A brand that sells a magnetic building kit for children online needs a drive block: a cube that takes power and a speed signal from its neighbours and rolls the whole construction over a table. It has no battery. Blocks travel singly by parcel, and a cracked or dead one comes back, so returns must open with ordinary tools. Children also push the block along like a toy car, and that must not break it.

Five faces must mate with the kit's existing face at every quarter turn; the sixth drives. On that face, four 45° lobes, 1.4 mm high and centred 22.5° off the axes, fill a 30.4 mm circle, with equal pockets between them. Each lobe holds a 3.5 mm magnet on a 25 mm circle, 2.6 mm proud. It lands on the neighbour's steel, 2.4 mm below the face, and carries ground. Power passes through a 12.6 mm round contact, 0.4 mm proud, and data through a 1.2 mm sprung pin in the middle, 1.3 mm proud.

The maker is a plastics moulder with a hand-assembly bench. Its moulds can have two side slides at most.

| Target | Value |
|---|---|
| Yearly volume | 30,000 |
| Online price; cost ex works | €39; at most €14 |
| Cube edge | 45 mm |
| Height on its drive face | at most 60 mm |
| Mass | at most 80 g |
| Supply | 3.7 V, at most 1 W |
| Payload, carried or dragged | 0.13 kg |
| Speed, running light | at least 0.1 m/s |
| Hand leaning on it | 100 N |
| Fall to a hard floor | 0.75 m |
| Toy pull test | 90 N, nothing comes off |

**Design reasoning**

## What a child and a parcel do to it

Three loads matter more than driving.

- **Leaning:** 100 N on the rollers is 50 N on each, or 25 N on each of four bearings. On a mating face it is 25 N on each of four magnets.
- **Falling:** on a mating face the magnets stand furthest out and land first. At an estimated 62 g, a 0.75 m fall brings 0.062 × 9.81 × 0.75 = 0.46 J. With the wall's stiffness estimated at 320 N/mm, one magnet takes √(2 × 0.46 × 320,000) ≈ 540 N.
- **Pushing by hand:** this drives the gearbox backwards, with the power on or off.

Dragging 0.13 kg at a friction of 0.3 takes 0.38 N.

## Five faces to mate, one to drive

| Taken | Alternative | Why it loses |
|---|---|---|
| Four equal sides and two caps | Tub with five faces | Four of its faces look sideways and need four slides; the maker has two |
| Polycarbonate shell | Die-cast aluminium | 6 × 45² × 1.5 mm = 18 cm³: 49 g against 22 g at the same wall, so about 89 g in all; it would also short the magnets' ground to the power contacts |
| Two driven rollers | One roller and a skid | At 80 g, half the weight grips with 0.39 × 0.8 = 0.31 N, below 0.38 N |
| One motor | One for each roller | Both stalled take 1.8 W |
| Motor inside the cube | Motor in a tray outside | 25.1 + 22.5 + 10 (motor) + 1.5 (floor) + 1.1 (clearance) = 60.2 mm before any play |

The equal sides also serve the cost aim: one mould makes all four.

The rollers are 11 mm across, with their axes in the face plane and 18.6 mm apart. Their bearing housings rise 4.4 mm from the face, which leaves 1.1 mm to the table.

## Turning both rollers the same way

Only 7.6 mm lies between the rollers, so a 10 mm thick gear motor must go behind them. Its axis is 9.5 mm from the cube's middle, and 15.95 mm from each roller's. One large gear on its shaft meshes with a pinion on each roller, so both turn the same way without idlers.

Module 0.55 gives 49 and 9 teeth, a step up of 5.4. A slow motor therefore suits: a stock 6 V, 60 rpm type turns at 37 rpm on 3.7 V. The treads run at 37 × 5.44 / 60 × π × 11 mm = 0.116 m/s. Motor and shaft take 35 mm, between face boards 37.4 mm apart.

| | Needed | Available |
|---|---|---|
| Tread force | 0.38 N | 1.5 N at the controller's present cut-off, 0.56 N at the one planned; the motor itself gives 0.8 N at the rated 0.028 N m and 2.8 N stalled, after losses |
| Axle bending at 50 N | about 360 MPa | about 1,300 MPa yield, steel hardened to 48 HRC |

The axle stress is 25 N × 13.3 mm less 25 N × 2 mm, on a 2 mm section, with the load spread over the core's 8 mm grip.

The table presses the axles into a carrier behind the cap. A beam at each end takes about 50 N to the nearest of three screws.

## A gearbox that survives being pushed

The gearbox strips at 0.25 N m. That is only 0.25 / 5.44 / 0.0055 = 8.4 N at the treads, and a current limit cannot help a block that is switched off. So the gear turns on a steel hub, and three sprung bridges hold their noses in three of the hub's nine notches. It should click over at 0.14 N m, between the motor's 0.10 N m stall and the gearbox's limit. With friction I expect 0.11 to 0.17 N m.

## Contacts that give, magnets that stay

Magnets 2.6 mm proud land 2.4 mm deep, so mated faces stay 0.2 mm apart. Two power contacts, each 0.4 mm proud, then overlap by 0.6 mm. Rigid ones would hold the magnets off, so each crown stands on four spring arms and gives 0.3 mm.

A loose magnet is dangerous to a child. Each has two 0.9 mm grooves, and the shell is moulded into them. The plastic shears over π × 3.5 × 1.8 = 19.8 mm², which at 40 MPa holds about 790 N. But the grooves' faces bear on only 2 × π/4 × (3.5² − 2.6²) = 8.6 mm², and at 62 MPa yield from about 535 N.

A steel ring on the magnets' backs collects ground and attracts the neighbour's magnets. Ring, crown and pin are soldered to a 30 mm board, which eight staked pegs hold.

## What each piece is made of

At 30,000 a year, and five faces to a block, moulds and press tools are worth their cost.

| Piece | Material | Process and what it asks |
|---|---|---|
| Sides, back cap | PC | moulded round the magnets; a slide at each end of a side's edge tube |
| Roller cap | PC | straight-pull mould; bearings and windows open along the pull |
| Carrier | ABS | moulded, two slides for the motor's wall |
| Drive gear | acetal (POM) | moulded; windows under the barbs let it draw straight |
| Pinions | PA6 | moulded |
| Clutch hub | sintered steel | pressed; every step faces along the axis |
| Roller cores | ABS | moulded, cored from both ends |
| Treads | TPE | moulded over the cores |
| Axles | stainless steel 420 | cut from wire, knurled, hardened |
| Ground rings | steel DC01 | stamped, nickel-plated |
| Power crowns | phosphor bronze | stamped and drawn, nickel-plated |
| Six boards | FR4 | etched and soldered |

Bought: gear motor, magnets, spring pins, inserts, screws, sockets and plugs.

## Wires, stalls and reversed polarity

Five three-wire leads, 45 mm long, join the faces to the controller, and a two-wire lead feeds the motor. They are long enough to plug in with a face held beside the block, and fold into the space at the back. None crosses a moving joint.

A 0.47 Ω shunt shows the motor's current. After 1 s above 0.15 A the controller rests the motor for 10 s. The stricter cut-off that hair calls for isn't in the model yet.

Faces joined askew can put magnets on crowns and reverse the supply. A diode protects the microcontroller, and a Zener diode trips the bridge's resettable fuse.

## Building it, and opening it again

1. Solder the boards and stake the face boards into their shells.
2. Fit motor, clutch, controller and leads to the carrier.
3. Lay the rollers in their cap, lower the carrier into mesh and drive three screws.
4. Plug in the four sides in turn; screw the first to the roller cap and press the other three onto its pins.
5. Plug in the back cap, press it on and drive its screw.

Each cap has one screw and three pins with crush ribs. For service, the screw comes out and a 3 mm blade goes into the rim's notches. The staked boards are replaced together with their side or cap.

## Check against the brief

| Target | Verdict |
|---|---|
| 30,000 a year | Met: every made piece has a volume process |
| €14 ex works | Not costed; one side mould, one motor and a stock gearbox serve it, but parts and bench time must be priced before release |
| Mating face, 45 mm cube | Met as drawn: 2 × 22.5 = 45 mm; lobes 1.4 mm high in 2 × 15.2 = 30.4 mm, magnets 2.6 mm proud, steel 2.4 mm deep |
| Height 60 mm | Met: 53.1 mm, magnets to treads |
| Mass 80 g | To be tested; estimate 62 g |
| 3.7 V, 1 W | Not shown: 3.7² / 15.5 Ω ≈ 0.88 W for the stalled motor, and up to 0.1 W for the controller, leave 2%, less than a winding's scatter; the bridge must pulse the motor to cap it |
| 0.13 kg | To be tested when dragged: grip 0.61 × 0.8 = 0.49 N against 0.38 N; carried, the load adds grip, but rolling drag is still to be measured |
| 0.1 m/s light | To be tested; 0.116 m/s before friction |
| 100 N lean | To be tested; the axles have margin, with 360 MPa, perhaps doubled at the knurl, against 1,300 MPa |
| 0.75 m fall | Open: 540 N against 535 N in bearing at a magnet, so its grooves must be deeper; a fall on the rollers must be worked out, then both tested |
| 90 N pull | To be tested; with 55 N a pin, the corner opposite the screw holds 55 + 2 × 27.5 = 110 N when new; if creep takes a fifth, it misses, and needs a second screw |
| Pushed by hand | To be tested; the clutch's scatter starts just above stall |
| Opens with ordinary tools | To be tested; a cross-head driver and a 3 mm blade |

Trade-offs I accept:

- The windows are unsealed, so dust can get in.
- Rollers 18.6 mm apart let a tall stack rock.
- The pinions overhang their bearings, and the contact ratio falls from 1.36 to 1.16 if the centres spread by 0.2 mm.
- Without an encoder, speed drops under load.

## Before a child's hair comes near the rollers

Hair can get in at the windows too and, wound on a 2 mm axle, is pulled by a stalled motor with up to 2.8 × 5.5 / 1 = 15 N. The controller as it stands only spares the motor, with a 10 s rest after each second of stall, and repeats that pull. So the cut-off must change to 0.2 s above 0.08 A, little above what dragging needs, and keep the motor off until the speed signal has returned to zero. The 0.2 s let its brief starting surge pass.

The motor draws 0.24 A stalled and an estimated 0.04 A idling, so dragging takes 0.04 + 0.20 × 0.38 / 2.8 = 0.067 A. At 0.08 A the treads push with 0.04 / 0.20 × 2.8 = 0.56 N, and hair is pulled with 0.56 × 5.5 / 1 = 3.1 N. For the first 0.2 s the pull can still reach 15 N, and the cut-off may stop a heavily loaded block. Before release, both settings must pass trials with hair.

design.py (build123d, millimetres) builds the pieces and their assembly, and ends with product, the parts list, where each made piece names the folder of its shop programs. Its other words: bodies: what moves as one, the first standing still; joins: how the copies of a body hold; joints: a tree, each at 0 in the pose drawn; holds_by: the pair that keeps a setting, or hand, or load; flexible: thin and springy; couples: gears, screws, belts and cables; cables: drawn only; order: each copy with the way it comes from, and how far; show: about six seconds of the product at work; set: formed after fitting; yearly: how many are made in a year; spec: the ratings, loads, sizes and flows of such a product; drives: what moves each axis; tools: tool points with their payload. Part 1 of 2:

FILE: design.py
import functools
import math

from build123d import *


# Shell. Sides and caps are drawn about the cube's middle, their face toward +z.
FACE = 22.5
EDGE_R = 4
WALL = 1.5
SEAM = 17
CORNER = 19.2  # axis of the edge tubes, pins and case screws
FLAT = FACE - EDGE_R
INSIDE = FACE - WALL
DRAFT = 1
PLAY = 0.05
FIT = 0.1  # play a side where mouldings slide together
LEAD = 0.3  # lead-in chamfers
TUBE_R = math.hypot(INSIDE - CORNER, CORNER - SEAM)
SEAT_D, SEAT_DEEP = 3, 7  # takes an M2 insert or a cap's pin
BORE_D = 2.6  # the tube between its seats
LIP_HALF, LIP_ROOT, LIP_END, LIP_UNDER = 15.2, 15.8, 18.5, 19.8  # tucks under a cap's skirt
LUG_FROM, LUG_T, LUG_TIP = 12.5, 1.6, 15.4  # backs the next side's free edge, and passes its pad and lips on the way in
PIN_D, PIN_TIP_D, PIN_L = 2.9, 2.3, 6
PIN_FOOT = 1.65  # its corner block
CRUSH_RIBS, CRUSH_D, CRUSH_L, CRUSH_LEAD = 3, 3.2, 3.4, 1.2  # V ribs, 0.2 over the seat: only their edges give
PRY_OFF, PRY_W, PRY_H = 13, 3.6, 0.7  # two notches in each cap's bottom rim take a 3 mm blade
BRACE_OFF, BRACE_TIP, BRACE_FOOT = 18.3, 13, 18.6  # two ribs tie each pin's block to the cap's face
EJECTOR_D, EJECTOR_H, EJECTORS = 3.3, 0.1, ((-10.5, 17.5), (10.5, 17.5), (-10.5, -17.5), (10.5, -17.5), (-17.5, -2))  # pads inside the roller cap
EDGE_BREAK = 0.25  # round the windows and the screws' sinks
RIB_T, RIB_DRAFT, RIB_PITCH, RIB_IN, RIB_TIP, MID_RIB_IN = 1.15, 0.6, 8, 18.6, 16.3, 17.5
CASE_BOSS_R, CASE_SINK_D, CASE_SEAT, CASE_HOLE_D = 3.5, 4.8, 18.8, 2.3
CASE_SCREW_L, INSERT_L, INSERT_WAIST = 6, 4, 1

LOBE_TURN, LOBE_SPAN = 22.5, 45
LOBE_IN, LOBE_OUT, LOBE_H = 6.8, 15.2, 1.4
LOBE_GAP, FLANK, SLOPE = 0.12, 10, 18  # half the gap to the neighbour's lobe; lean of flanks and rim
LOBE_CORNER_R, LOBE_EDGE_R = 0.8, 0.3
MOAT_R, MOAT_FLOOR_R, MOAT_DEEP = 3.1, 2.5, 0.4
POCKET_R, STEP_R, STEP_DEEP = 15.4, 10.4, 1.3
MAGNET_R, MAGNET_D, MAGNET_PROUD = 12.5, 3.5, 2.6
MAGNET_L = 5
GROOVE_D, GROOVE_W, GROOVE_ZS = 2.6, 0.9, (0.5, 2)  # the shell is moulded into these, and so takes every push and pull on a magnet
RING_SEAT = FACE + MAGNET_PROUD - MAGNET_L  # the ring lies on the magnets' backs
PAD = RING_SEAT + PLAY  # the shell's back stays clear of it
MATED_GAP = 2 * MAGNET_PROUD - MAGNET_L  # two blocks bear on magnets and rings, and their faces stay this far apart
PAD_R = 16
HUB_R, SLOT_R, SLOT_SPAN = 4.3, 6.6, 72
SLOT_LEAD, SPOKE_RELIEF = 0.4, 1  # room for the crown's foot and for its wall between the tabs
DIMPLE_R, DIMPLE_FLOOR_R, DIMPLE_DEEP = 2, 1.2, 0.9
RING_ID, RING_OD, RING_T, RING_HOLE_D = 20.8, 29.8, 0.6, 2
STUD_D, STUD_H, STUD_HOLE_D = 1.2, 0.35, 1.3  # half-sheared studs locate the ring on its board
CROWN_R, CROWN_IN, CROWN_PROUD, TAB_GAP = 6.3, 4.6, 0.4, 2.6
ROLL_W, ROLL_SLOPE = 0.4, 30  # the tabs' inner edge
CROWN_T, CROWN_BEND, DECK_R = 0.2, 0.4, 7.4
GAP_D, SILL_H = 3, 0.45  # between the tabs the wall has a round gap, and stays this high under it
FOOT_IN, ARM_IN, ARM_OUT = 7.8, 8.6, 9.8  # four spring arms
ARM_TURN, ARM_ROOT, ARM_SPAN, ARM_FOOT = 25, 7, 68, 12  # degrees
CROWN_PRELOAD = 0.2  # the arms are formed this much deeper than they sit, so their feet overlap the board here
PIP_D, PIP_H, PIP_HOLE_D = 1.2, 0.35, 1.2  # a cone in each foot centres it in a plated hole of the board
POGO_D, POGO_TIP_D, POGO_PROUD = 1.6, 1.2, 1.3
POGO_STROKE, POGO_TAIL, POGO_NOSE, POGO_FLANGE_D, PLUNGER_L = 1.6, 3, 2.2, 2.4, 3
FACE_BOARD_D, BOARD_T = 30, 0.8
BOARD_OUT = RING_SEAT - RING_T
BOARD_IN = BOARD_OUT - BOARD_T
PEG_R, PEG_OFF, PEG_D, PEG_PLAY = 12.6, 17, 1.6, 0.2  # two beside each magnet hold ring and board against it
KEY_R, BACK_TURN = 3, -90  # a peg clocks the board; on the back cap it is turned, so that the lead lies away from the gears
STAKE_SPREAD, STAKE_H = 1.6, 0.6

# Rollers and their housings. x runs along the axles; depths count from the cube's middle toward the roller face.
ROLLER_D, ROLLER_OFF, ROLLER_DEPTH = 11, 9.3, 22.5
WINDOW_X, WINDOW_W, WINDOW_R = (-14.4, 10.5), 11.8, 0.6
RIM_W, STRIP_UNDER = 1.2, 20
HOUSING_R, HOUSING_X, HOUSING_WALL, HOUSING_EDGE_R, HOUSING_DRAFT = 4.4, (-19.5, 17), 1, 0.7, 3
JOURNAL_L, JOURNAL_PLAY, END_FLOAT = 1.7, 0.2, 0.4
CORE_D, CORE_EDGE_R, FLANGE_L = 10.2, 0.9, 1.2
TREAD_T = 0.9
CORE_WALL, CORE_HUB_D, CORE_WEB, THRUST = 1, 4, 3, 0.2
AXLE_D, AXLE_X, GRIP_D, KNURL_L = 2, (-17.3, 15.7), 1.98, 8
SCREW_XS, SINK_D, SINK_DEEP = (-12, -3, 8.2), 4.4, 1.5
HEAD_D, HEAD_H = 3.5, 1.3
SCREW_D, SCREW_L, SCREW_HOLE_D, PILOT_D = 2, 5, 2.2, 1.65
DOWEL_XS, DOWEL_D, DOWEL_L, DOWEL_HOLE_D = (-7.5, 2.6), 1.6, 2, 1.9  # locate the carrier on the cap; three flats in each hole take up the play, and give to a dowel that is too thick
ROLLER_L = WINDOW_X[1] - WINDOW_X[0] - END_FLOAT
ROLLER_X = sum(WINDOW_X) / 2
JOURNAL_XS = (WINDOW_X[0] - JOURNAL_L / 2, WINDOW_X[1] + JOURNAL_L / 2)

# Gears: 49 to 9 teeth, so the rollers turn 5.4 times as fast as the motor's shaft.
# The teeth run free with the centres 0.15 closer; the contact ratio is 1.36, and 1.16 with the centres 0.2 further apart.
MODULE, GEAR_TEETH, PINION_TEETH = 0.55, 49, 9
PRESSURE, SHIFT, BACKLASH, TIP_CLEAR = 22.5, 0.25, 0.18, 0.3
PINION_TIP_R, PINION_W = 3.15, 3.1
GEAR_TIP_R, GEAR_W, GEAR_END, GEAR_CLEAR = 13.95, 2.7, 15.5, 0.3
CENTRES = MODULE * (GEAR_TEETH + PINION_TEETH) / 2
MOTOR_DEPTH = ROLLER_DEPTH - math.sqrt(CENTRES**2 - ROLLER_OFF**2)

# Slip clutch: the gear turns on a steel hub, and three sprung bridges hold their noses in the notches of the hub's star.
# It clicks over at 0.14 N m either way: above the motor's 0.1, and below the 0.25 that strips its gearbox.
GEAR_RIM_R, GEAR_WEB, SPOKE_W, COLLAR_R, COLLAR_L = 11, 1.2, 1.4, 4.2, 3.6
BRIDGES, BRIDGE_IN, BRIDGE_T, WINDOW_FILLET = 3, 6.05, 0.8, 0.5
NOSE_LIFT, NOSE_TIP, NOSE_RAMP, BARB, BARB_W, BARB_H = 0.4, 0.4, 40, 0.4, 1.6, 1.8  # each barb's lead-in starts outside the star's rim
STAR_R, NOTCHES, HUB_D, HUB_PLAY, HUB_NECK_D, HUB_NECK_L, BORE_PLAY = 5.8, 9, 6, 0.06, 5.2, 0.7, 0.02

# N20 gear motor
MOTOR_W, MOTOR_H, GEARBOX_L, CAN_L, TAG_L, TAG_W, TAG_OFF = 12, 10, 9, 15, 2, 1.8, 4
SHAFT_D, SHAFT_FLAT, SHAFT_L, FLAT_L, MOTOR_BOSS_D, MOTOR_BOSS_H = 3, 2.5, 9, 7, 4, 0.8
MOTOR_X, MOTOR_SCREW_OFF, MOTOR_SCREW_D, MOTOR_SCREW_L, MOTOR_PLATE_T = 8.8, 4.5, 1.6, 2.5, 1.6
HUB_FOOT = MOTOR_X + SHAFT_L - FLAT_L - GEAR_END  # from the gear's face; the hub stops at the end of the shaft's flat

# Carrier, drawn like the roller cap
PLATE_T, PLATE_HALF, POST_W, BOSS_D, WEB_T, GUSSET_W = 1.4, 15, 6.2, 4.4, 1, 3.2
MOUNT_T, MOUNT_HALF, MOUNT_OVER, CHEEK_L, CHEEK_H = 1.4, 7.6, 3.6, 8, 5
PLATE_BACK = MOTOR_DEPTH + MOTOR_H / 2 + PLAY
PLATE_FRONT = PLATE_BACK + PLATE_T

# Controller board, parts toward the back cap; its x is the product's x, its y points down
CONTROL_DEPTH, CONTROL_X, CONTROL_HALF, CONTROL_R = 3.5, (-14.5, 10.5), 14.2, 2
CONTROL_HOLES = ((-10.8, -10.8), (6.8, 10.8))

# JST SH sockets and plugs, 1 mm pitch
PITCH, SOCKET_H, SOCKET_L, SOCKET_ROOM = 1, 2.9, 4.25, 3
NOSE_H, PLUG_H, PLUG_L, PLUG_TIGHT, WIRE_D = 1.8, 2.8, 2, 0.04, 0.6
LEAD_L, FOLD_R, ARCH_Y, FOLD_Z = 45, 1.9, 7.5, 15  # each face's lead between its plugs, and the folds that take up its slack
LINK_AT = (2.8, 9)  # mouth of a face board's socket, in the face's x and y; it lies behind the gear's rim, and its plug passes between two stakes
PORT_OFF = 2  # the controller's sockets stand this far off its middle lines

STAND = FACE + MAGNET_PROUD  # height of the cube's middle
LOW = (Align.CENTER, Align.CENTER, Align.MIN)
HIGH = (Align.CENTER, Align.CENTER, Align.MAX)


def tan(degrees):
    return math.tan(math.radians(degrees))


def polar(radius, degrees):
    return radius * math.cos(math.radians(degrees)), radius * math.sin(math.radians(degrees))


RING_PEGS = [polar(PEG_R, LOBE_TURN + 90 * k + off) for k in range(4) for off in (-PEG_OFF, PEG_OFF)]
MAGNETS = [polar(MAGNET_R, LOBE_TURN + 90 * k) for k in range(4)]


def pegs(turn=0):
    return [*RING_PEGS, polar(KEY_R, turn - 90)]


def turned(*points, arc=360):
    """A solid of revolution about z through (radius, z) points, centred on +x."""
    with BuildPart() as solid:
        with BuildSketch(Plane.XZ.rotated((0, 0, -arc / 2 if arc < 360 else 0))) as profile:
            Polygon(*points, align=None)
        revolve(profile.sketch, Axis.Z, arc)
    return solid.part


def drafted(x0, x1, y0, y1, z0, z1, angle=DRAFT, radius=0):
    """A block that has these sizes at z0 and narrows toward z1."""
    with BuildPart() as block:
        with BuildSketch(Plane.XY.offset(z0)) as base:
            with Locations(((x0 + x1) / 2, (y0 + y1) / 2)):
                RectangleRounded(x1 - x0, y1 - y0, radius) if radius else Rectangle(x1 - x0, y1 - y0)
        extrude(base.sketch, z1 - z0, taper=angle)
    return block.part


def lobe_wedge():
    """The room between one lobe's two leaning flanks, centred on +x."""
    foot, reach = PAD - 1, 2 * FACE
    tip = (LOBE_GAP + (foot - FACE) * tan(FLANK)) / math.sin(math.radians(LOBE_SPAN / 2))
    with BuildPart() as wedge:
        with BuildSketch(Plane.XY.offset(foot)) as plan:
            Polygon((tip, 0), (tip + reach, -reach * tan(LOBE_SPAN / 2)), (tip + reach, reach * tan(LOBE_SPAN / 2)), align=None)
        extrude(plan.sketch, MAGNET_PROUD + LOBE_H + 2, taper=FLANK)
    return wedge.part


@functools.cache
def lobe():
    top = FACE + LOBE_H
    with BuildPart() as part:
        add(turned((LOBE_IN, FACE), (LOBE_OUT, FACE), (LOBE_OUT - LOBE_H * tan(SLOPE), top), (LOBE_IN + LOBE_H * tan(FLANK), top), arc=90))
        add(lobe_wedge(), mode=Mode.INTERSECT)
        fillet([e for e in part.edges() if FACE + 0.1 < e.center().Z < top - 0.1], LOBE_CORNER_R)
        fillet(part.edges().group_by(Axis.Z)[-1], LOBE_EDGE_R)
        with Locations((MAGNET_R, 0, top - MOAT_DEEP)):
            Cone(MOAT_FLOOR_R, 2 * MOAT_R - MOAT_FLOOR_R, 2 * MOAT_DEEP, align=LOW, mode=Mode.SUBTRACT)
    return part.part


@functools.cache
def pocket():
    """Takes the neighbour's lobe; its outer part is open down to the ground ring."""
    step, rim = FACE - STEP_DEEP, POCKET_R - (FACE - PAD) * tan(SLOPE)
    with BuildPart() as part:
        add(turned((SLOT_R - 1, FACE), (SLOT_R - 1, step), (STEP_R, step), (STEP_R + 0.1, PAD), (rim, PAD), (POCKET_R, FACE), arc=2 * LOBE_SPAN))
        with PolarLocations(0, 2, -LOBE_SPAN, 4 * LOBE_SPAN):
            add(lobe_wedge(), mode=Mode.SUBTRACT)
        fillet([e for e in part.edges() if PAD + 0.1 < e.center().Z < FACE - 0.1 and e.center().X > STEP_R], LOBE_CORNER_R / 2)
    return part.part


def crown_room():
    """Cut into the pad's back: a lead-in all round, and a relief under each spoke."""
    inner, outer = CROWN_R - 2 * SLOT_LEAD, SLOT_R - PLAY
    with BuildPart() as room:
        add(turned((inner, PAD), (SLOT_R + SLOT_LEAD, PAD), (outer, PAD + SLOT_LEAD + PLAY), (inner + FIT, PAD + SLOT_LEAD + PLAY)))
        with PolarLocations(0, 4, LOBE_TURN):
            add(turned((inner + FIT, PAD), (outer - PLAY / 2, PAD), (outer - PLAY, PAD + SPOKE_RELIEF), (inner + 2 * FIT, PAD + SPOKE_RELIEF), arc=96 - SLOT_SPAN))
    return room.part


def peg(end):
    """Its root is flared and its end chamfered."""
    r = PEG_D / 2
    return turned((0, PAD), (r + FIT, PAD), (r, PAD - FIT), (r, end + LEAD), (r - LEAD / 2, end), (0, end))


def with_connector(wall, staked, turn=0):
    """The wall with a connecting face on it, moulded round its magnets, and the pegs that hold its ring and board."""
    with BuildPart() as part:
        add(wall)
        add(turned((0, PAD), (PAD_R, PAD), (PAD_R + 0.4, INSIDE), (0, INSIDE)))
        with PolarLocations(0, 4, LOBE_TURN + LOBE_SPAN):
            add(pocket(), mode=Mode.SUBTRACT)
            add(turned((HUB_R + 0.1, PAD), (SLOT_R, PAD), (SLOT_R + 0.1, FACE), (HUB_R, FACE), arc=SLOT_SPAN), mode=Mode.SUBTRACT)
        add(crown_room(), mode=Mode.SUBTRACT)
        with PolarLocations(0, 4, LOBE_TURN):
            add(lobe())
        with Locations(*[(*at, RING_SEAT) for at in MAGNETS]):
            add(make_magnet(), mode=Mode.SUBTRACT)
        hole, floor = POGO_D / 2 + 2 * FIT, FACE - DIMPLE_DEEP
        add(turned((0, PAD), (hole + LEAD, PAD), (hole, PAD + LEAD), (hole, floor), (DIMPLE_FLOOR_R, floor), (DIMPLE_R, FACE), (0, FACE)), mode=Mode.SUBTRACT)
        with Locations(pegs(turn)[-1]):
            add(peg(BOARD_IN - LEAD))
        with Locations(*RING_PEGS):
            add(peg(BOARD_IN - (STAKE_H if staked else STAKE_H * STAKE_SPREAD**2)))
        if staked:
            with Locations(*[(*at, BOARD_IN) for at in RING_PEGS]):
                Cylinder(STAKE_SPREAD * PEG_D / 2, STAKE_H, align=HIGH)
    return part.part


def tube_bore():
    """Half of an edge tube's bore, from its mouth at z = 0 down to the middle."""
    seat, bore = SEAT_D / 2, BORE_D / 2
    return turned((0, 0), (seat + LEAD, 0), (seat, -LEAD), (seat, -SEAT_DEEP), (bore, -SEAT_DEEP - LEAD), (bore - (SEAM - SEAT_DEEP) * tan(DRAFT), -SEAM), (0, -SEAM))


def make_side(staked=True):
    """One of four: a connecting face and the rounded edge to its right, with the tube for the caps."""
    with BuildPart() as side:
        with BuildSketch(Plane.XZ):
            with BuildLine():
                Polyline((CORNER - TUBE_R, CORNER), (CORNER - TUBE_R - LEAD, INSIDE), (FIT - SEAM, INSIDE), (FIT - SEAM, FACE), (FLAT, FACE))
                RadiusArc((FLAT, FACE), (FACE, FLAT), EDGE_R)
                Polyline((FACE, FLAT), (FACE, SEAM), (INSIDE, SEAM))
                ThreePointArc((INSIDE, SEAM), (CORNER, CORNER - TUBE_R), (CORNER - TUBE_R, CORNER))
            make_face()
        extrude(amount=SEAM, both=True)
        with BuildSketch(Plane.YZ) as lip:
            top = INSIDE - FIT
            Polygon((LIP_ROOT, INSIDE), (LIP_ROOT, LIP_UNDER), (LIP_END, LIP_UNDER), (LIP_END, top - LEAD), (LIP_END - LEAD, top), (SEAM, top), (SEAM, INSIDE), align=None)
            mirror(about=Plane.YZ)
        extrude(amount=LIP_HALF, both=True)
        for y0, y1 in ((LUG_FROM, LIP_ROOT - FIT), (FIT - LIP_ROOT, -LUG_FROM)):
            add(drafted(INSIDE - FIT - LUG_T, INSIDE - FIT, y0, y1, SEAM, LUG_TIP))
        for way in (1, -1):
            with Locations(Plane((CORNER, way * SEAM, CORNER), z_dir=(0, way, 0))):
                add(tube_bore(), mode=Mode.SUBTRACT)
    return with_connector(side.part, staked)


def dome(inset):
    """The cube's end beyond the seam, inset from its skin."""
    with BuildPart() as end:
        Box(*[2 * (FACE - inset)] * 3)
        fillet(end.edges(), EDGE_R - inset)
        split(bisect_by=Plane.XY.offset(SEAM))
    return end.part


def rib(foot):
    """Stands inside the skirt at +x; its finger backs a side's lip."""
    back, root = LIP_UNDER - FIT, INSIDE + WALL / 3
    with BuildPart() as part:
        with BuildSketch(Plane.XZ) as outline:
            Polygon((foot, root), (RIB_IN, RIB_TIP), (back - LEAD, RIB_TIP), (back, RIB_TIP + LEAD), (back, LIP_END + LEAD),
                    (root, LIP_END + LEAD), (root, back), (back, root), align=None)
        extrude(outline.sketch, RIB_T, both=True)
        add(drafted(0, 2 * FACE, -RIB_T / 2, RIB_T / 2, FACE, RIB_TIP - 1, RIB_DRAFT), mode=Mode.INTERSECT)
    return part.part


def brace():
    """Runs along x from the pin's block at +x, +y, and dies out under the cap's face."""
    root = INSIDE + WALL / 3
    with BuildPart() as part:
        with BuildSketch(Plane.XZ.offset(-BRACE_OFF)) as outline:
            Polygon((BRACE_TIP, root), (BRACE_TIP, INSIDE - LEAD), (CORNER - PIN_FOOT, BRACE_FOOT), (CORNER, BRACE_FOOT), (CORNER, root), align=None)
        extrude(outline.sketch, RIB_T, both=True)
        add(drafted(0, FACE, BRACE_OFF - RIB_T / 2, BRACE_OFF + RIB_T / 2, FACE, SEAM, RIB_DRAFT), mode=Mode.INTERSECT)
    return part.part


def pry_notches():
    """In the rim at -y."""
    with BuildPart() as notches:
        for x in (-PRY_OFF, PRY_OFF):
            add(drafted(x - PRY_W / 2, x + PRY_W / 2, -FACE - 1, -INSIDE + LEAD, SEAM, SEAM + PRY_H, FLANK))
    return notches.part


def cap_pin():
    """Tapered; it grips its seat with crush ribs."""
    crest, tip, rib_end = CRUSH_D / 2, SEAM - PIN_L, SEAM - CRUSH_L - CRUSH_LEAD
    with BuildPart() as pin:
        with BuildSketch(Plane.XY.offset(SEAM)) as ribs:
            with PolarLocations(crest / 2, CRUSH_RIBS, 45):
                RegularPolygon(crest / 2, 4)
        extrude(ribs.sketch, rib_end - SEAM)
        add(turned((0, SEAM), (crest + PLAY, SEAM), (crest + PLAY, SEAM - CRUSH_L), (PIN_TIP_D / 2, rib_end), (0, rib_end)), mode=Mode.INTERSECT)
        add(turned((0, tip), (PIN_TIP_D / 2, tip), (PIN_D / 2, SEAM), (0, SEAM)))
    return pin.part


@functools.cache
def cap_blank():
    """What both caps share: skirt, ribs, three pins and the screw's corner."""
    foot = CORNER - PIN_FOOT
    with BuildPart() as room:
        add(dome(WALL))
        with PolarLocations(0, 3, 0, 270):
            add(drafted(foot - 0.1, 2 * FACE, foot - 0.1, 2 * FACE, FACE, SEAM - 1, radius=PIN_FOOT), mode=Mode.SUBTRACT)
        with Locations((CORNER, -CORNER, SEAM)):
            Cone(CASE_BOSS_R, CASE_BOSS_R + 0.1, FACE - SEAM, align=LOW, mode=Mode.SUBTRACT)
    with BuildPart() as cap:
        add(dome(0))
        add(room.part, mode=Mode.SUBTRACT)
        with PolarLocations(0, 4):
            add(rib(MID_RIB_IN))
            with Locations((0, -RIB_PITCH), (0, RIB_PITCH)):
                add(rib(RIB_IN - LEAD))
        with PolarLocations(0, 3, 0, 270):
            add([brace(), brace().mirror(Plane((0, 0, 0), z_dir=(1, -1, 0)))])
        with Locations((CORNER, CORNER), (-CORNER, CORNER), (-CORNER, -CORNER)):
            add(cap_pin())
        with Locations((CORNER, -CORNER)):
            add(case_hole(), mode=Mode.SUBTRACT)
    return cap.part


def case_hole():
    hole, sink = CASE_HOLE_D / 2, CASE_SINK_D / 2
    return turned((0, SEAM), (hole, SEAM), (hole, CASE_SEAT), (sink, CASE_SEAT), (sink + 0.1, FACE), (0, FACE))


def make_back_cap(staked=True):
    with BuildPart() as cap:
        add(cap_blank())
        add(pry_notches(), rotation=(0, 0, -90), mode=Mode.SUBTRACT)
    return with_connector(cap.part, staked, BACK_TURN)


def arch(radius, x0, x1, foot, crown=ROLLER_DEPTH, draft=HOUSING_DRAFT):
    """A round-topped vault along x, with leaning walls and ends, that stands on z = foot."""
    touch_y, touch_z = polar(radius, draft)
    half = touch_y + (crown + touch_z - foot) * tan(draft)
    spread = (FACE - foot) * tan(draft)
    with BuildPart() as vault:
        with BuildSketch(Plane.YZ.offset(x0 - 1)) as section:
            with BuildLine():
                Polyline((-touch_y, crown + touch_z), (-half, foot), (half, foot), (touch_y, crown + touch_z))
                ThreePointArc((touch_y, crown + touch_z), (0, crown + radius), (-touch_y, crown + touch_z))
            make_face()
        extrude(section.sketch, x1 - x0 + 2, dir=(1, 0, 0))
        add(drafted(x0 - spread, x1 + spread, -FACE, FACE, foot, crown + radius + 1, draft), mode=Mode.INTERSECT)
    return vault.part


def housing(x0, x1, outer_end):
    with BuildPart() as part:
        add(arch(HOUSING_R, x0, x1, FACE - WALL / 2))
        end = part.faces().sort_by(Axis.X)[outer_end]
        fillet(end.edges().sort_by(Axis.Z)[1:], HOUSING_EDGE_R)
    return part.part


def hood(radius, x0, x1, foot):
    """The slice of a drum about the motor's axis that lies over z = foot, between the axles."""
    spread = (FACE - foot) * tan(HOUSING_DRAFT)
    with BuildPart() as part:
        with Locations((0, 0, MOTOR_DEPTH)):
            Cylinder(radius, 2 * FACE, rotation=(0, 90, 0))
        add(drafted(x0 - spread, x1 + spread, -ROLLER_OFF, ROLLER_OFF, foot, MOTOR_DEPTH + radius + 1, HOUSING_DRAFT), mode=Mode.INTERSECT)
    return part.part


def journal():
    """The bore of a split journal along x, with a lead-in at the split; it runs in silicone grease."""
    radius = (AXLE_D + JOURNAL_PLAY) / 2
    with BuildPart() as bore:
        with BuildSketch(Plane.YZ) as section:
            Circle(radius)
            Polygon((radius + 0.15, 0), (0.9 * radius, 0.3), (-0.9 * radius, 0.3), (-radius - 0.15, 0), (-0.9 * radius, -0.3), (0.9 * radius, -0.3), align=None)
        extrude(section.sketch, JOURNAL_L, both=True)
    return bore.part


def window():
    """Its long edges are broken."""
    half = WINDOW_W / 2
    with BuildPart() as part:
        add(drafted(*WINDOW_X, -half, half, FACE, STRIP_UNDER, HOUSING_DRAFT, WINDOW_R))
        add(drafted(*WINDOW_X, -half - EDGE_BREAK, half + EDGE_BREAK, FACE, FACE - 2 * EDGE_BREAK, 45, WINDOW_R + EDGE_BREAK))
    return part.part


def make_roller_cap():
    x0, x1 = WINDOW_X
    rows = [(0, ROLLER_OFF), (0, -ROLLER_OFF)]
    room, reach = HOUSING_R - HOUSING_WALL, ROLLER_OFF + WINDOW_W / 2 + RIM_W
    hood_r = GEAR_TIP_R + GEAR_CLEAR
    with BuildPart() as cap:
        add(cap_blank())
        add(pry_notches(), mode=Mode.SUBTRACT)
        with Locations(*[(*at, INSIDE - EJECTOR_H) for at in EJECTORS]):
            Cylinder(EJECTOR_D / 2, WALL / 3, align=LOW)
        add(drafted(x0 - RIM_W, x1 + RIM_W, -reach, reach, INSIDE, STRIP_UNDER, HOUSING_DRAFT, RIM_W))
        add(hood(hood_r + HOUSING_WALL, x1, HOUSING_X[1] - HOUSING_EDGE_R / 2, FACE))
        with Locations(*rows):
            add(housing(HOUSING_X[0], x0, 0))
            add(housing(x1, HOUSING_X[1], -1))
            add(window(), mode=Mode.SUBTRACT)
            add(arch(room, AXLE_X[0] - END_FLOAT, x0 - JOURNAL_L - 2 * PLAY, STRIP_UNDER, draft=DRAFT), mode=Mode.SUBTRACT)
            add(arch(room, x1 + JOURNAL_L + 2 * PLAY, HOUSING_X[1] - HOUSING_WALL, STRIP_UNDER, draft=DRAFT), mode=Mode.SUBTRACT)
            for x in JOURNAL_XS:  # the carrier's posts come up to the axle
                add(drafted(x - JOURNAL_L, x + JOURNAL_L, -room + PLAY, room - PLAY, STRIP_UNDER, ROLLER_DEPTH), mode=Mode.SUBTRACT)
                with Locations((x, 0, ROLLER_DEPTH)):
                    add(journal(), mode=Mode.SUBTRACT)
        add(hood(hood_r, x1 + JOURNAL_L + 4 * PLAY, HOUSING_X[1] - HOUSING_WALL - 2 * PLAY, STRIP_UNDER), mode=Mode.SUBTRACT)
        with Locations(*[(x, 0, FACE) for x in SCREW_XS]):
            CounterBoreHole(SCREW_HOLE_D / 2, SINK_D / 2, SINK_DEEP, FACE - STRIP_UNDER)
            Cone(SINK_D / 2 - EDGE_BREAK, SINK_D / 2 + EDGE_BREAK, 2 * EDGE_BREAK, align=HIGH, mode=Mode.SUBTRACT)
        with Locations(*[(x, 0, STRIP_UNDER) for x in DOWEL_XS]):
            add(turned((0, 0), (0, -DOWEL_L), (DOWEL_D / 2 - LEAD, -DOWEL_L), (DOWEL_D / 2, LEAD - DOWEL_L), (DOWEL_D / 2, 0)))
    return cap.part


def make_carrier():
    """Holds motor and controller, and closes the cap's four journals from behind."""
    wall = MOTOR_X + MOUNT_T
    top = MOTOR_DEPTH - MOUNT_OVER
    with BuildPart() as carrier:
        add(drafted(WINDOW_X[0] - JOURNAL_L - 0.2, WINDOW_X[1] + JOURNAL_L + 0.2, -PLATE_HALF, PLATE_HALF, PLATE_BACK, PLATE_FRONT, radius=1.5))
        grow = (ROLLER_DEPTH - PLATE_FRONT) * tan(DRAFT / 2)
        with Locations(*[(x, y) for x in JOURNAL_XS for y in (ROLLER_OFF, -ROLLER_OFF)]):
            add(drafted(-JOURNAL_L / 2, JOURNAL_L / 2, -POST_W / 2 - grow, POST_W / 2 + grow, PLATE_FRONT, ROLLER_DEPTH, 0.6))
            with Locations((0, 0, ROLLER_DEPTH)):
                add(journal(), mode=Mode.SUBTRACT)
        for x, screw in zip(JOURNAL_XS, (SCREW_XS[0], SCREW_XS[-1])):  # a beam takes each pair of posts' load to the nearest screw
            add(drafted(x - JOURNAL_L / 2, x + JOURNAL_L / 2, -ROLLER_OFF, ROLLER_OFF, PLATE_FRONT, STRIP_UNDER, 0.6))
            add(drafted(*sorted((x, screw)), -GUSSET_W / 2, GUSSET_W / 2, PLATE_FRONT, STRIP_UNDER))
        add(drafted(SCREW_XS[0], SCREW_XS[-1], -WEB_T / 2 - 0.1, WEB_T / 2 + 0.1, PLATE_FRONT, STRIP_UNDER))
        for xs, outer, inner in ((SCREW_XS, BOSS_D / 2, PILOT_D / 2), (DOWEL_XS, DOWEL_HOLE_D / 2 + WEB_T, DOWEL_HOLE_D / 2)):
            with Locations(*[(x, 0) for x in xs]):
                add(turned((0, PLATE_FRONT), (outer + 0.1, PLATE_FRONT), (outer, STRIP_UNDER), (0, STRIP_UNDER)))
                add(turned((0, PLATE_BACK), (inner - PLAY, PLATE_BACK), (inner, STRIP_UNDER - LEAD), (inner + LEAD, STRIP_UNDER), (0, STRIP_UNDER)), mode=Mode.SUBTRACT)
        with BuildSketch(Plane.XY.offset(PLATE_BACK)):  # the flats
            with Locations(*[(x, 0) for x in DOWEL_XS]):
                Circle(DOWEL_HOLE_D / 2 + FIT)
                RegularPolygon(DOWEL_D / 2, 3, major_radius=False, mode=Mode.SUBTRACT)
        extrude(amount=STRIP_UNDER - 2 * LEAD - PLATE_BACK)
        with BuildSketch(Plane.YZ.offset(MOTOR_X)):  # the motor's wall
            lean = (PLATE_BACK - top) * tan(2 * DRAFT)
            Polygon((-MOUNT_HALF, PLATE_BACK), (lean - MOUNT_HALF, top), (MOUNT_HALF - lean, top), (MOUNT_HALF, PLATE_BACK), align=None)
            with Locations((0, MOTOR_DEPTH)):
                Circle((MOTOR_BOSS_D + PLAY) / 2, mode=Mode.SUBTRACT)  # pilots the motor's boss
                with GridLocations(2 * MOTOR_SCREW_OFF, 0, 2, 1):
                    Circle(MOTOR_SCREW_D / 2 + 0.1, mode=Mode.SUBTRACT)
        extrude(amount=MOUNT_T)
        with Locations(Plane((MOTOR_X, 0, MOTOR_DEPTH), z_dir=(1, 0, 0))):
            Cone(MOTOR_BOSS_D / 2 + LEAD, MOTOR_BOSS_D / 2 - LEAD, 2 * LEAD, align=LOW, mode=Mode.SUBTRACT)
        for y0, y1 in ((MOTOR_W / 2 + 0.1, MOUNT_HALF - 0.2), (0.2 - MOUNT_HALF, -MOTOR_W / 2 - 0.1)):  # cheeks beside the gearbox
            add(drafted(MOTOR_X - CHEEK_L, MOTOR_X + MOUNT_T / 2, y0, y1, PLATE_BACK, PLATE_BACK - CHEEK_H))
        with Locations(*[(x, -y) for x, y in CONTROL_HOLES]):
            pilot, deep = PILOT_D / 2, CONTROL_DEPTH + SCREW_L
            add(turned((0, CONTROL_DEPTH), (BOSS_D / 2, CONTROL_DEPTH), (BOSS_D / 2 + 0.2, PLATE_BACK), (0, PLATE_BACK)))
            add(turned((0, CONTROL_DEPTH), (pilot + LEAD, CONTROL_DEPTH), (pilot, CONTROL_DEPTH + LEAD), (pilot - PLAY, deep), (pilot + 0.2, deep),
                       (pilot + 0.4, PLATE_FRONT), (0, PLATE_FRONT)), mode=Mode.SUBTRACT)
    return carrier.part


def make_roller_core():
    """A spool along z, cored from both ends; the tread is moulded between its flanges."""
    end, drum, axle = ROLLER_L / 2 - THRUST, ROLLER_D / 2 - TREAD_T, GRIP_D / 2
    lean = end * tan(0.6)
    with BuildPart() as core:
        with BuildSketch(Plane.XZ) as profile:
            Polygon((axle, 0), (drum, 0), (drum, end - FLANGE_L), (CORE_D / 2, end - FLANGE_L), (CORE_D / 2, end), (drum - CORE_WALL, end),
                    (drum - CORE_WALL - lean, CORE_WEB / 2), (CORE_HUB_D / 2 + lean, CORE_WEB / 2), (CORE_HUB_D / 2, end + THRUST),
                    (axle + LEAD, end + THRUST), (axle + lean, end + THRUST - LEAD), (axle, KNURL_L / 2), align=None)
            fillet(profile.vertices().group_by(Axis.X)[-1].sort_by(Axis.Y)[-1], CORE_EDGE_R)
            mirror(about=Plane.XZ)
        revolve(axis=Axis.Z)
    return core.part


def make_tread():
    with BuildPart() as tread:
        Cylinder(ROLLER_D / 2, ROLLER_L - 2 * (THRUST + FLANGE_L))
        fillet(tread.edges().filter_by(GeomType.CIRCLE), LEAD)
        Hole(ROLLER_D / 2 - TREAD_T)
    return tread.part


AXLE_KNURLS = ((-KNURL_L / 2, KNURL_L / 2), (AXLE_X[1] - ROLLER_X - PINION_W, AXLE_X[1] - ROLLER_X - LEAD))


def make_axle():
    """Along z, from the roller's middle; hardened."""
    # Its knurls under the core and the pinion are drawn plain
    with BuildPart() as axle:
        with Locations((0, 0, AXLE_X[0] - ROLLER_X)):
            Cylinder(AXLE_D / 2, AXLE_X[1] - AXLE_X[0], align=LOW)
        chamfer(axle.edges().filter_by(GeomType.CIRCLE), LEAD)
    return axle.part


def toothed(teeth, shift, tip, root, thinner=0):
    """The outline of an involute gear with fully rounded roots, a tooth on +x."""
    pitch, pressure = MODULE * teeth / 2, math.radians(PRESSURE)
    base, foot = pitch * math.cos(pressure), root + 0.4 * MODULE
    half = (MODULE * (math.pi / 2 + 2 * shift * math.tan(pressure)) - thinner) / (2 * pitch) + math.tan(pressure) - pressure
    start = max(base, foot)
    radii = [start + (tip - start) * (k / 5) ** 2 for k in range(6)]
    flank = [(r, math.degrees(half - math.tan(a := math.acos(base / r)) + a)) for r in radii]
    with BuildSketch() as outline:
        with BuildLine():
            for k in range(teeth):
                mid, step = 360 * k / teeth, 360 / teeth
                for way in (-1, 1):
                    Spline([polar(r, mid + way * a) for r, a in flank])
                    if foot < base:
                        Line(polar(foot, mid + way * flank[0][1]), polar(base, mid + way * flank[0][1]))
                ThreePointArc(polar(tip, mid - flank[-1][1]), polar(tip, mid), polar(tip, mid + flank[-1][1]))
                ThreePointArc(polar(foot, mid + flank[0][1]), polar(root, mid + step / 2), polar(foot, mid + step - flank[0][1]))
        make_face()
    return outline.sketch


NOSE_R = STAR_R - NOSE_LIFT


def detent(deeper=0):
    """The plan of a nose on +x; deeper gives the notch that it sits in."""
    tip, base = NOSE_R - deeper, BRIDGE_IN + FIT
    narrow, wide = (NOSE_TIP / 2 + (r - NOSE_R) / tan(NOSE_RAMP) for r in (tip, base))
    with BuildSketch() as plan:
        Polygon((tip, narrow), (tip, -narrow), (base, -wide), (base, wide), align=None)
    return plan.sketch


def make_drive_gear():
    """Its outer face lies on z = 0. Spokes centre it on the hub, the bridges drive it, and their barbs snap over the star."""
    with BuildSketch() as inner:
        Circle(GEAR_RIM_R)
        RegularPolygon(BRIDGE_IN, BRIDGES, major_radius=False, rotation=180 / BRIDGES, mode=Mode.INTERSECT)
    with BuildSketch() as windows:
        add(inner.sketch)
        Circle(COLLAR_R, mode=Mode.SUBTRACT)
        with PolarLocations(GEAR_RIM_R / 2, BRIDGES, 180 / BRIDGES):
            Rectangle(GEAR_RIM_R + 1, SPOKE_W, mode=Mode.SUBTRACT)
        with BuildSketch(mode=Mode.ADD):
            Circle(GEAR_RIM_R)
            RegularPolygon(BRIDGE_IN + BRIDGE_T, BRIDGES, major_radius=False, rotation=180 / BRIDGES, mode=Mode.SUBTRACT)
        fillet(windows.vertices(), WINDOW_FILLET)
    with BuildPart() as gear:
        extrude(toothed(GEAR_TEETH, -SHIFT, GEAR_TIP_R, CENTRES - PINION_TIP_R - TIP_CLEAR, BACKLASH), GEAR_W, dir=(0, 0, -1))
        extrude(inner.sketch, GEAR_W - GEAR_WEB, dir=(0, 0, -1), mode=Mode.SUBTRACT)
        extrude(windows.sketch, GEAR_W, dir=(0, 0, -1), mode=Mode.SUBTRACT)
        add(turned((0, -GEAR_W), (0, -COLLAR_L), (COLLAR_R - 2 * FIT, -COLLAR_L), (COLLAR_R - FIT, -GEAR_W)))
        bore, top = (HUB_D + HUB_PLAY) / 2, GEAR_WEB - GEAR_W
        add(turned((0, top), (0, -COLLAR_L), (bore, -COLLAR_L), (bore, top - LEAD), (bore + LEAD, top)), mode=Mode.SUBTRACT)
        for turn in range(0, 360, 360 // BRIDGES):
            extrude(Pos(0, 0, FIT) * detent().rotate(Axis.Z, turn), GEAR_W + FIT, dir=(0, 0, -1))  # the nose runs up into its barb
            with BuildSketch(Plane.XZ.rotated((0, 0, turn))):
                back, edge = BRIDGE_IN + BRIDGE_T, NOSE_R - BARB
                Polygon((back, 0), (back, FIT + BARB_H), (BRIDGE_IN, FIT + BARB_H), (edge, FIT + LEAD), (edge, FIT), (BRIDGE_IN, FIT), (BRIDGE_IN, 0), align=None)
            extrude(amount=BARB_W / 2, both=True)
    return gear.part


def star():
    with BuildSketch() as plan:
        Circle(STAR_R)
        with PolarLocations(0, NOTCHES):
            add(detent(FIT), mode=Mode.SUBTRACT)
    return plan.sketch


def d_bore():
    """Fits the N20's 3 mm D shaft."""
    with BuildSketch() as plan:
        Circle((SHAFT_D + BORE_PLAY) / 2)
        with Locations((0, SHAFT_FLAT + BORE_PLAY / 2)):
            Rectangle(2 * SHAFT_D, SHAFT_D, mode=Mode.SUBTRACT)
    return plan.sketch


def make_clutch_hub():
    """Drawn in the gear's place; its journal and star run in silicone grease."""
    r, neck, end = HUB_D / 2, HUB_NECK_D / 2, HUB_FOOT + FLAT_L
    with BuildPart() as hub:
        add(turned((0, HUB_FOOT), (neck, HUB_FOOT), (neck + FIT, HUB_FOOT + HUB_NECK_L), (r, HUB_FOOT + HUB_NECK_L), (r, end), (0, end)))
        extrude(star(), GEAR_W - GEAR_WEB, dir=(0, 0, -1))
        extrude(d_bore(), FLAT_L, both=True, mode=Mode.SUBTRACT)
        chamfer(hub.faces().sort_by(Axis.Z)[0].inner_wires()[0].edges(), LEAD)
    return hub.part


def make_pinion():
    with BuildPart() as pinion:
        extrude(toothed(PINION_TEETH, SHIFT, PINION_TIP_R, CENTRES - GEAR_TIP_R - TIP_CLEAR), PINION_W, dir=(0, 0, -1))
        add(turned((0, 0), (0, -PINION_W), (GRIP_D / 2 + LEAD, -PINION_W), (GRIP_D / 2, LEAD - PINION_W), (GRIP_D / 2, 0)), mode=Mode.SUBTRACT)
    return pinion.part


def make_ground_ring():
    with BuildPart() as ring:
        with BuildSketch():
            Circle(RING_OD / 2)
            Circle(RING_ID / 2, mode=Mode.SUBTRACT)
            with Locations(*RING_PEGS):
                Circle(RING_HOLE_D / 2, mode=Mode.SUBTRACT)
        extrude(amount=RING_T)
        with Locations(*MAGNETS):
            Cylinder(STUD_D / 2, STUD_H, align=HIGH)
            with Locations((0, 0, RING_T)):
                Cylinder(STUD_D / 2, STUD_H, align=HIGH, mode=Mode.SUBTRACT)
    return ring.part


# The crown is drawn from the board's face. Its deck bears on the shell, which sets the tabs' height, and stops on the board.
CROWN_H = FACE + CROWN_PROUD - BOARD_OUT
CROWN_TRAVEL = PAD - BOARD_OUT - CROWN_T
GAP_Z = CROWN_TRAVEL + CROWN_T + SILL_H + GAP_D / 2
RAMP_IN, FOOT_R = (DECK_R + FOOT_IN) / 2, (FOOT_IN + ARM_OUT) / 2
ARM_ANGLES = [LOBE_TURN + ARM_TURN + sum((ARM_ROOT, ARM_SPAN, ARM_FOOT)[:k]) for k in range(4)]  # where root, arm and foot begin, and the foot's end
GAP_TURNS = [LOBE_TURN + 90 * k for k in range(4)]
FOOT_TURNS = [sum(ARM_ANGLES[2:]) / 2 + 90 * k for k in range(4)]


def crown_line(inner, outer, side):
    """The underside (side 0) or upper side (side CROWN_T) of the crown's hat, from its rolled edge to its deck, in the sketch's plane."""
    wall, top, deck = CROWN_R - CROWN_T + side, CROWN_H - CROWN_T + side, CROWN_TRAVEL + side
    brow, middle = CROWN_IN + ROLL_W + (CROWN_T - side) * tan(ROLL_SLOPE / 2), (CROWN_H + CROWN_TRAVEL) / 2
    with BuildLine() as line:
        FilletPolyline((inner, top - (brow - inner) * tan(ROLL_SLOPE)), (brow, top), (wall, top), (wall, middle), radius=CROWN_BEND + side)
        FilletPolyline((wall, middle), (wall, deck), (outer, deck), radius=CROWN_BEND + CROWN_T - side)
    return line.line

def crown_ramp(inner, outer, low, high):
    """A quarter of the crown's flange, from low to high above its underside: level at the root, an S along the arm, level at the foot."""
    root, arm, foot, end = ARM_ANGLES
    spare, drop = (root + 90 - end) / 2, CROWN_TRAVEL + CROWN_PRELOAD
    with BuildPart() as ramp:
        for s in (k / 8 for k in range(9)):
            with BuildSketch(Plane.XZ.rotated((0, 0, arm + s * ARM_SPAN))):
                with Locations((inner, CROWN_TRAVEL - drop * s * s * (3 - 2 * s) + low)):
                    Rectangle(outer - inner, high - low, align=Align.MIN)
        loft()
        for a0, a1, z in ((root - spare, arm, CROWN_TRAVEL), (foot, end + spare, -CROWN_PRELOAD)):
            add(turned((inner, z + low), (outer, z + low), (outer, z + high), (inner, z + high), arc=a1 - a0), rotation=(0, 0, (a0 + a1) / 2))
    return ramp.part


def crown_pip(side):
    """The cone under a foot (side 0), or the hollow in it (side CROWN_T)."""
    r, z = PIP_D / 2 - side * tan(45 / 2), side - CROWN_PRELOAD
    return turned((0, z), (0, z - PIP_H), (r - PIP_H, z - PIP_H), (r, z))


def crown_plan():
    """The deck and its four arms; each slit ends in a full radius."""
    root, arm, foot, end = ARM_ANGLES
    slit = math.degrees((ARM_IN - DECK_R) / (ARM_IN + DECK_R))
    with BuildSketch() as one:
        with BuildLine():
            Polyline(polar(DECK_R, arm + slit), polar(CROWN_R, arm), polar(CROWN_R, root), polar(ARM_OUT, root))
            RadiusArc(polar(ARM_OUT, root), polar(ARM_OUT, end), -ARM_OUT)
            Line(polar(ARM_OUT, end), polar(FOOT_IN, end))
            RadiusArc(polar(FOOT_IN, end), polar(FOOT_IN, foot), FOOT_IN)
            RadiusArc(polar(FOOT_IN, foot), polar(ARM_IN, foot - 1.5 * slit), ARM_IN - FOOT_IN)
            RadiusArc(polar(ARM_IN, foot - 1.5 * slit), polar(ARM_IN, arm + slit), ARM_IN)
            ThreePointArc(polar(ARM_IN, arm + slit), polar((ARM_IN + DECK_R) / 2, arm), polar(DECK_R, arm + slit))
        make_face()
    with BuildSketch() as plan:
        Circle(DECK_R)
        with PolarLocations(0, 4):
            add(one.sketch)
    return plan.sketch


def crown_mouth():
    """The gaps between the tabs, as far out as their lips lie flat."""
    with BuildSketch() as plan:
        with PolarLocations(0, 2, GAP_TURNS[0], 180):
            Rectangle(2 * (CROWN_R - CROWN_T - CROWN_BEND), TAB_GAP)
    return plan.sketch


def make_power_crown():
    """A drawn hat, notched into four tabs. Its arms press with 0.6 N from the first touch and 1.4 N when mated, and bear 380 MPa at the stop."""
    with BuildPart() as crown:
        with BuildSketch(Plane.XZ):
            with BuildLine():
                skins = [crown_line(CROWN_IN, RAMP_IN, side) for side in (0, CROWN_T)]
                add(skins)
                for end in (0, -1):
                    Line(*[skin.vertices().sort_by(Axis.X)[end] for skin in skins])
            make_face()
        revolve(axis=Axis.Z)
        with PolarLocations(0, 4):
            add(crown_ramp(RAMP_IN, ARM_OUT + 1, 0, CROWN_T))
        extrude(crown_plan(), CROWN_H + 1, both=True, mode=Mode.INTERSECT)
        with Locations(*[polar(FOOT_R, turn) for turn in FOOT_TURNS]):
            add(crown_pip(0))
            add(crown_pip(CROWN_T), mode=Mode.SUBTRACT)
        extrude(crown_mouth(), CROWN_H + 1, mode=Mode.SUBTRACT)
        with Locations(*[Plane((*polar(CROWN_R - CROWN_T, turn), GAP_Z), z_dir=(*polar(1, turn), 0)) for turn in GAP_TURNS]):
            Cylinder(GAP_D / 2, 2 * (CROWN_BEND + CROWN_T), mode=Mode.SUBTRACT)
    return crown.part


# The face board's top looks inward
FACE_BOARD_PEGS, FACE_BOARD_STUDS = ([(-x, y) for x, y in places] for places in (pegs(), MAGNETS))
FACE_BOARD_FEET = [180 - turn for turn in FOOT_TURNS]
POGO_HOLE_D = POGO_D + 0.1


def make_face_board():
    with BuildPart() as board:
        with BuildSketch():
            Circle(FACE_BOARD_D / 2)
            Circle(POGO_HOLE_D / 2, mode=Mode.SUBTRACT)
            with Locations(*FACE_BOARD_PEGS):
                Circle((PEG_D + PEG_PLAY) / 2, mode=Mode.SUBTRACT)
            with Locations(*FACE_BOARD_STUDS):
                Circle(STUD_HOLE_D / 2, mode=Mode.SUBTRACT)
            with Locations(*[polar(FOOT_R, turn) for turn in FACE_BOARD_FEET]):
                Circle(PIP_HOLE_D / 2, mode=Mode.SUBTRACT)
        extrude(amount=BOARD_T)
    return board.part


def make_controller_board():
    with BuildPart() as board:
        with BuildSketch():
            with Locations((sum(CONTROL_X) / 2, 0)):
                RectangleRounded(CONTROL_X[1] - CONTROL_X[0], 2 * CONTROL_HALF, CONTROL_R)
            with Locations(*CONTROL_HOLES):
                Circle(SCREW_HOLE_D / 2, mode=Mode.SUBTRACT)
        extrude(amount=BOARD_T)
    return board.part


# Bought parts


def make_magnet():
    with BuildPart() as magnet:
        Cylinder(MAGNET_D / 2, MAGNET_L, align=LOW)
        fillet(magnet.edges().sort_by(Axis.Z)[-1], 0.2)
        for z in GROOVE_ZS:
            add(turned((GROOVE_D / 2, z), (MAGNET_D, z), (MAGNET_D, z + GROOVE_W), (GROOVE_D / 2, z + GROOVE_W)), mode=Mode.SUBTRACT)
    return magnet.part


POGO_TOP = FACE + POGO_PROUD - BOARD_OUT


def make_pin_barrel():
    with BuildPart() as barrel:
        with Locations((0, 0, -POGO_TAIL)):
            Cylinder(POGO_D / 2, POGO_TAIL + POGO_NOSE, align=LOW)
        Cylinder(POGO_FLANGE_D / 2, LEAD, align=LOW)
        with Locations((0, 0, POGO_TOP - PLUNGER_L - POGO_STROKE)):
            Cylinder(POGO_TIP_D / 2 + 0.03, PLUNGER_L + POGO_STROKE, align=LOW, mode=Mode.SUBTRACT)
    return barrel.part


def make_pin_plunger():
    with BuildPart() as plunger:
        with Locations((0, 0, POGO_TOP)):
            Cylinder(POGO_TIP_D / 2, PLUNGER_L, align=HIGH)
        fillet(plunger.edges().sort_by(Axis.Z)[-1], 0.55)
    return plunger.part


def make_motor():
    end = -GEARBOX_L - CAN_L
    with BuildPart() as motor:
        Box(MOTOR_W, MOTOR_H, MOTOR_PLATE_T, align=HIGH)  # front plate
        with Locations((0, 0, 1 - GEARBOX_L)):
            Box(MOTOR_W, MOTOR_H, 1, align=HIGH)
        with Locations((MOTOR_W / 2 - 1.1, 1.1 - MOTOR_H / 2, -0.5), (1.1 - MOTOR_W / 2, MOTOR_H / 2 - 1.1, -0.5)):
            Cylinder(1, GEARBOX_L - 1, align=HIGH)  # posts between the plates
        with Locations((-1.8, -1.8, 0.8 - GEARBOX_L)):
            Cylinder(2.9, 3.2, align=LOW)  # a middle gear
        Cylinder(MOTOR_BOSS_D / 2, MOTOR_BOSS_H, align=LOW)
        Cylinder(SHAFT_D / 2 + 0.03, 4, mode=Mode.SUBTRACT)
        with GridLocations(2 * MOTOR_SCREW_OFF, 0, 2, 1):
            Cylinder(MOTOR_SCREW_D / 2, 4, mode=Mode.SUBTRACT)
        with BuildSketch(Plane.XY.offset(-GEARBOX_L)):
            Circle(MOTOR_W / 2)
            Rectangle(MOTOR_W + 1, MOTOR_H, mode=Mode.INTERSECT)
        extrude(amount=-CAN_L)
        with Locations((0, 0, end)):
            Cylinder(2.5, 1, align=HIGH)  # rear bearing
            with GridLocations(2 * TAG_OFF, 0, 2, 1):
                Box(0.4, TAG_W, TAG_L, align=HIGH)  # terminals
    return motor.part


def make_motor_shaft():
    with BuildPart() as shaft:
        with Locations((0, 0, -4.5)):
            Cylinder(SHAFT_D / 2, SHAFT_L + 4.5, align=LOW)
        chamfer(shaft.edges().sort_by(Axis.Z)[-1], LEAD)
        with Locations((0, SHAFT_FLAT, SHAFT_L - FLAT_L)):
            Box(SHAFT_D, SHAFT_D, SHAFT_L, align=LOW, mode=Mode.SUBTRACT)
        with BuildSketch(Plane.XY.offset(-4.5)):
            Circle(3.3)
            with PolarLocations(3.5, 22):
                Rectangle(0.9, 0.5)  # teeth of the last gear
        extrude(amount=2.8)
    return shaft.part


def make_screw(d, length, head_d, head_h):
    """A pan head screw with a cross recess."""
    with BuildPart() as screw:
        Cylinder(head_d / 2, head_h, align=LOW)
        fillet(screw.edges().sort_by(Axis.Z)[-1], 0.6 * head_h)
        Cylinder(d / 2, length, align=HIGH)
        chamfer(screw.edges().sort_by(Axis.Z)[0], 0.12 * d)
        for plane in (Plane.XZ, Plane.YZ):
            with BuildSketch(plane):
                Polygon((-0.33 * head_d, head_h), (-0.1 * head_d, 0.2 * head_h), (0.1 * head_d, 0.2 * head_h), (0.33 * head_d, head_h), align=None)
            extrude(amount=0.08 * head_d, both=True, mode=Mode.SUBTRACT)
    return screw.part


def make_insert():
    """Two bands with a waist between them."""
    r, band = SEAT_D / 2, (INSERT_L - INSERT_WAIST) / 2
    with BuildPart() as insert:
        Cylinder(r, INSERT_L, align=HIGH)
        add(turned((r - 2 * FIT, -band), (SEAT_D, -band), (SEAT_D, band - INSERT_L), (r - 2 * FIT, band - INSERT_L)), mode=Mode.SUBTRACT)
        Hole(SCREW_D / 2)
    return insert.part


def plug_nose(poles, tight=0):
    """What enters the socket; its two rails key it."""
    width = poles * PITCH + 0.6
    with BuildPart() as nose:
        Box(width, NOSE_H + tight, SOCKET_ROOM, align=HIGH)
        with Locations((0, NOSE_H / 6)):
            Box(width + 0.6, NOSE_H / 3, SOCKET_ROOM, align=HIGH)
    return nose.part


def make_socket(poles):
    """Its mouth lies on z = 0 and looks toward +z."""
    with BuildPart() as socket:
        Box((poles + 2) * PITCH, SOCKET_H, SOCKET_L, align=HIGH)
        add(plug_nose(poles), mode=Mode.SUBTRACT)
    return socket.part


def make_plug(poles):
    with BuildPart() as plug:
        Box((poles + 2) * PITCH, PLUG_H, PLUG_L, align=LOW)
        add(plug_nose(poles, PLUG_TIGHT))
    return plug.part


# Places in the product
MIDDLE = Pos(0, 0, STAND)
FRONT = MIDDLE * Rot(90, 0, 0)
BACK = MIDDLE * Rot(-90, 0, 0) * Rot(0, 0, -90)
FACES = {"top": MIDDLE, "left": MIDDLE * Rot(0, -90, 0), "bottom": MIDDLE * Rot(0, 180, 0), "right": MIDDLE * Rot(0, 90, 0), "back": BACK * Rot(0, 0, BACK_TURN)}
*SIDES, BACK_FACE = FACES.values()
CASE_CORNERS = [cap * Pos(CORNER, -CORNER) for cap in (FRONT, BACK)]
CONTROL = MIDDLE * Rot(-90, 0, 0) * Pos(0, 0, -CONTROL_DEPTH)
LINK = Pos(*LINK_AT, BOARD_IN - SOCKET_H / 2) * Rot(-90, 0, 0)
# Sockets on the controller: x, y and turn on the board
PORTS = {"top": (PORT_OFF, -11, 0), "left": (-11.3, -PORT_OFF, 270), "bottom": (-PORT_OFF, 11, 180), "right": (7.3, PORT_OFF, 90),
         "back": (-4.9, -11.8, 180), "motor": (-11.3, 5.5, 90)}
*LINK_PORTS, MOTOR_PORT = [CONTROL * Pos(x, y, BOARD_T + SOCKET_L) * Rot(0, 0, turn) for x, y, turn in PORTS.values()]


def along_x(x, depth, height):
    """A place whose z runs along the axles, its x up and its y toward the roller face."""
    return Plane((x, -depth, STAND + height), x_dir=(0, 0, 1), z_dir=(1, 0, 0)).location


def meshed(height):
    """The turn at which a pinion at that height meshes with the drive gear."""
    toward = math.degrees(math.atan2(ROLLER_DEPTH - MOTOR_DEPTH, height))
    return Rot(0, 0, toward * (1 + GEAR_TEETH / PINION_TEETH) + 180 + 180 / PINION_TEETH)


MOTOR, GEAR = along_x(MOTOR_X, MOTOR_DEPTH, 0), along_x(GEAR_END, MOTOR_DEPTH, 0)
HEIGHTS = (ROLLER_OFF, -ROLLER_OFF)
ROLLERS = [along_x(ROLLER_X, ROLLER_DEPTH, h) for h in HEIGHTS]

if __name__ == "__main__":
    side, magnet, ring, crown, face_board = make_side(), make_magnet(), make_ground_ring(), make_power_crown(), make_face_board()
    barrel, plunger, socket, plug = make_pin_barrel(), make_pin_plunger(), make_socket(3), make_plug(3)
    core, tread, axle, pinion, insert = make_roller_core(), make_tread(), make_axle(), make_pinion(), make_insert()
    screw, case_screw = make_screw(SCREW_D, SCREW_L, HEAD_D, HEAD_H), make_screw(SCREW_D, CASE_SCREW_L, 4, 1.6)
    motor_screw = make_screw(MOTOR_SCREW_D, MOTOR_SCREW_L, 3.2, 1.3)
    faces = FACES.values()
    assembly = Compound(children=[
        *[place * side for place in SIDES],  # Side
        BACK * make_back_cap(),  # Back cap-1
        FRONT * make_roller_cap(),  # Roller cap-1
        *[place * Pos(0, 0, SEAM) * insert for place in CASE_CORNERS],  # Insert
        *[place * Pos(0, 0, CASE_SEAT) * case_screw for place in CASE_CORNERS],  # Case screw
        *[place * Pos(*at, RING_SEAT) * magnet for place in faces for at in MAGNETS],  # Magnet
        *[place * Pos(0, 0, BOARD_OUT) * ring for place in faces],  # Ground ring
        *[place * Pos(0, 0, BOARD_OUT) * crown for place in faces],  # Power crown
        *[place * Pos(0, 0, BOARD_OUT) * barrel for place in faces],  # Data pin barrel
        *[place * Pos(0, 0, BOARD_OUT) * plunger for place in faces],  # Data pin plunger
        *[place * Pos(0, 0, BOARD_OUT) * Rot(0, 180, 0) * face_board for place in faces],  # Face board
        *[place * LINK * socket for place in faces],  # Face socket
        *[place * LINK * plug for place in faces],  # Face plug
        FRONT * make_carrier(),  # Carrier-1
        *[FRONT * Pos(x, 0, FACE - SINK_DEEP) * Rot(0, 0, 25) * screw for x in SCREW_XS],  # Carrier screw
        MOTOR * make_motor(),  # Gear motor-1
        MOTOR * make_motor_shaft(),  # Motor shaft-1
        *[MOTOR * Pos(way * MOTOR_SCREW_OFF, 0, MOUNT_T) * motor_screw for way in (1, -1)],  # Motor screw
        GEAR * make_clutch_hub(),  # Clutch hub-1
        GEAR * make_drive_gear(),  # Drive gear-1
        *[place * core for place in ROLLERS],  # Roller core
        *[place * tread for place in ROLLERS],  # Tread
        *[place * axle for place in ROLLERS],  # Axle
        *[along_x(AXLE_X[1], ROLLER_DEPTH, h) * meshed(h) * pinion for h in HEIGHTS],  # Pinion
        CONTROL * make_controller_board(),  # Controller board-1
        *[CONTROL * Pos(*at, BOARD_T) * screw for at in CONTROL_HOLES],  # Board screw
        *[place * socket for place in LINK_PORTS],  # Link socket
        *[place * plug for place in LINK_PORTS],  # Link plug
        MOTOR_PORT * make_socket(2),  # Motor socket-1
        MOTOR_PORT * make_plug(2),  # Motor plug-1
    ])


def spot(place, x=0, y=0, z=0):
    return [round(v, 3) for v in (place * Pos(x, y, z)).position]


def direction(place, x=0, y=0, z=0):
    return [round(v, 3) for v in (place * Pos(x, y, z)).position - place.position]


def thread(d, pitch, length, male=True, x=0):
    return {"male": male, "d": d, "pitch": pitch, "from": [x, 0, 0], "to": [x, 0, -length]}


def lead(colour, *points):
    """A wire through points, each with its heading."""
    return {"d": WIRE_D, "finish": colour + " plastic", "through": [["block", list(at), list(heading)] for at, heading in points]}


POLES = {"red": -PITCH, "white": 0, "black": PITCH}  # power, data, ground
BACKWARD, FORWARD, RIGHT, LEFT = (0, 1, 0), (0, -1, 0), (1, 0, 0), (-1, 0, 0)
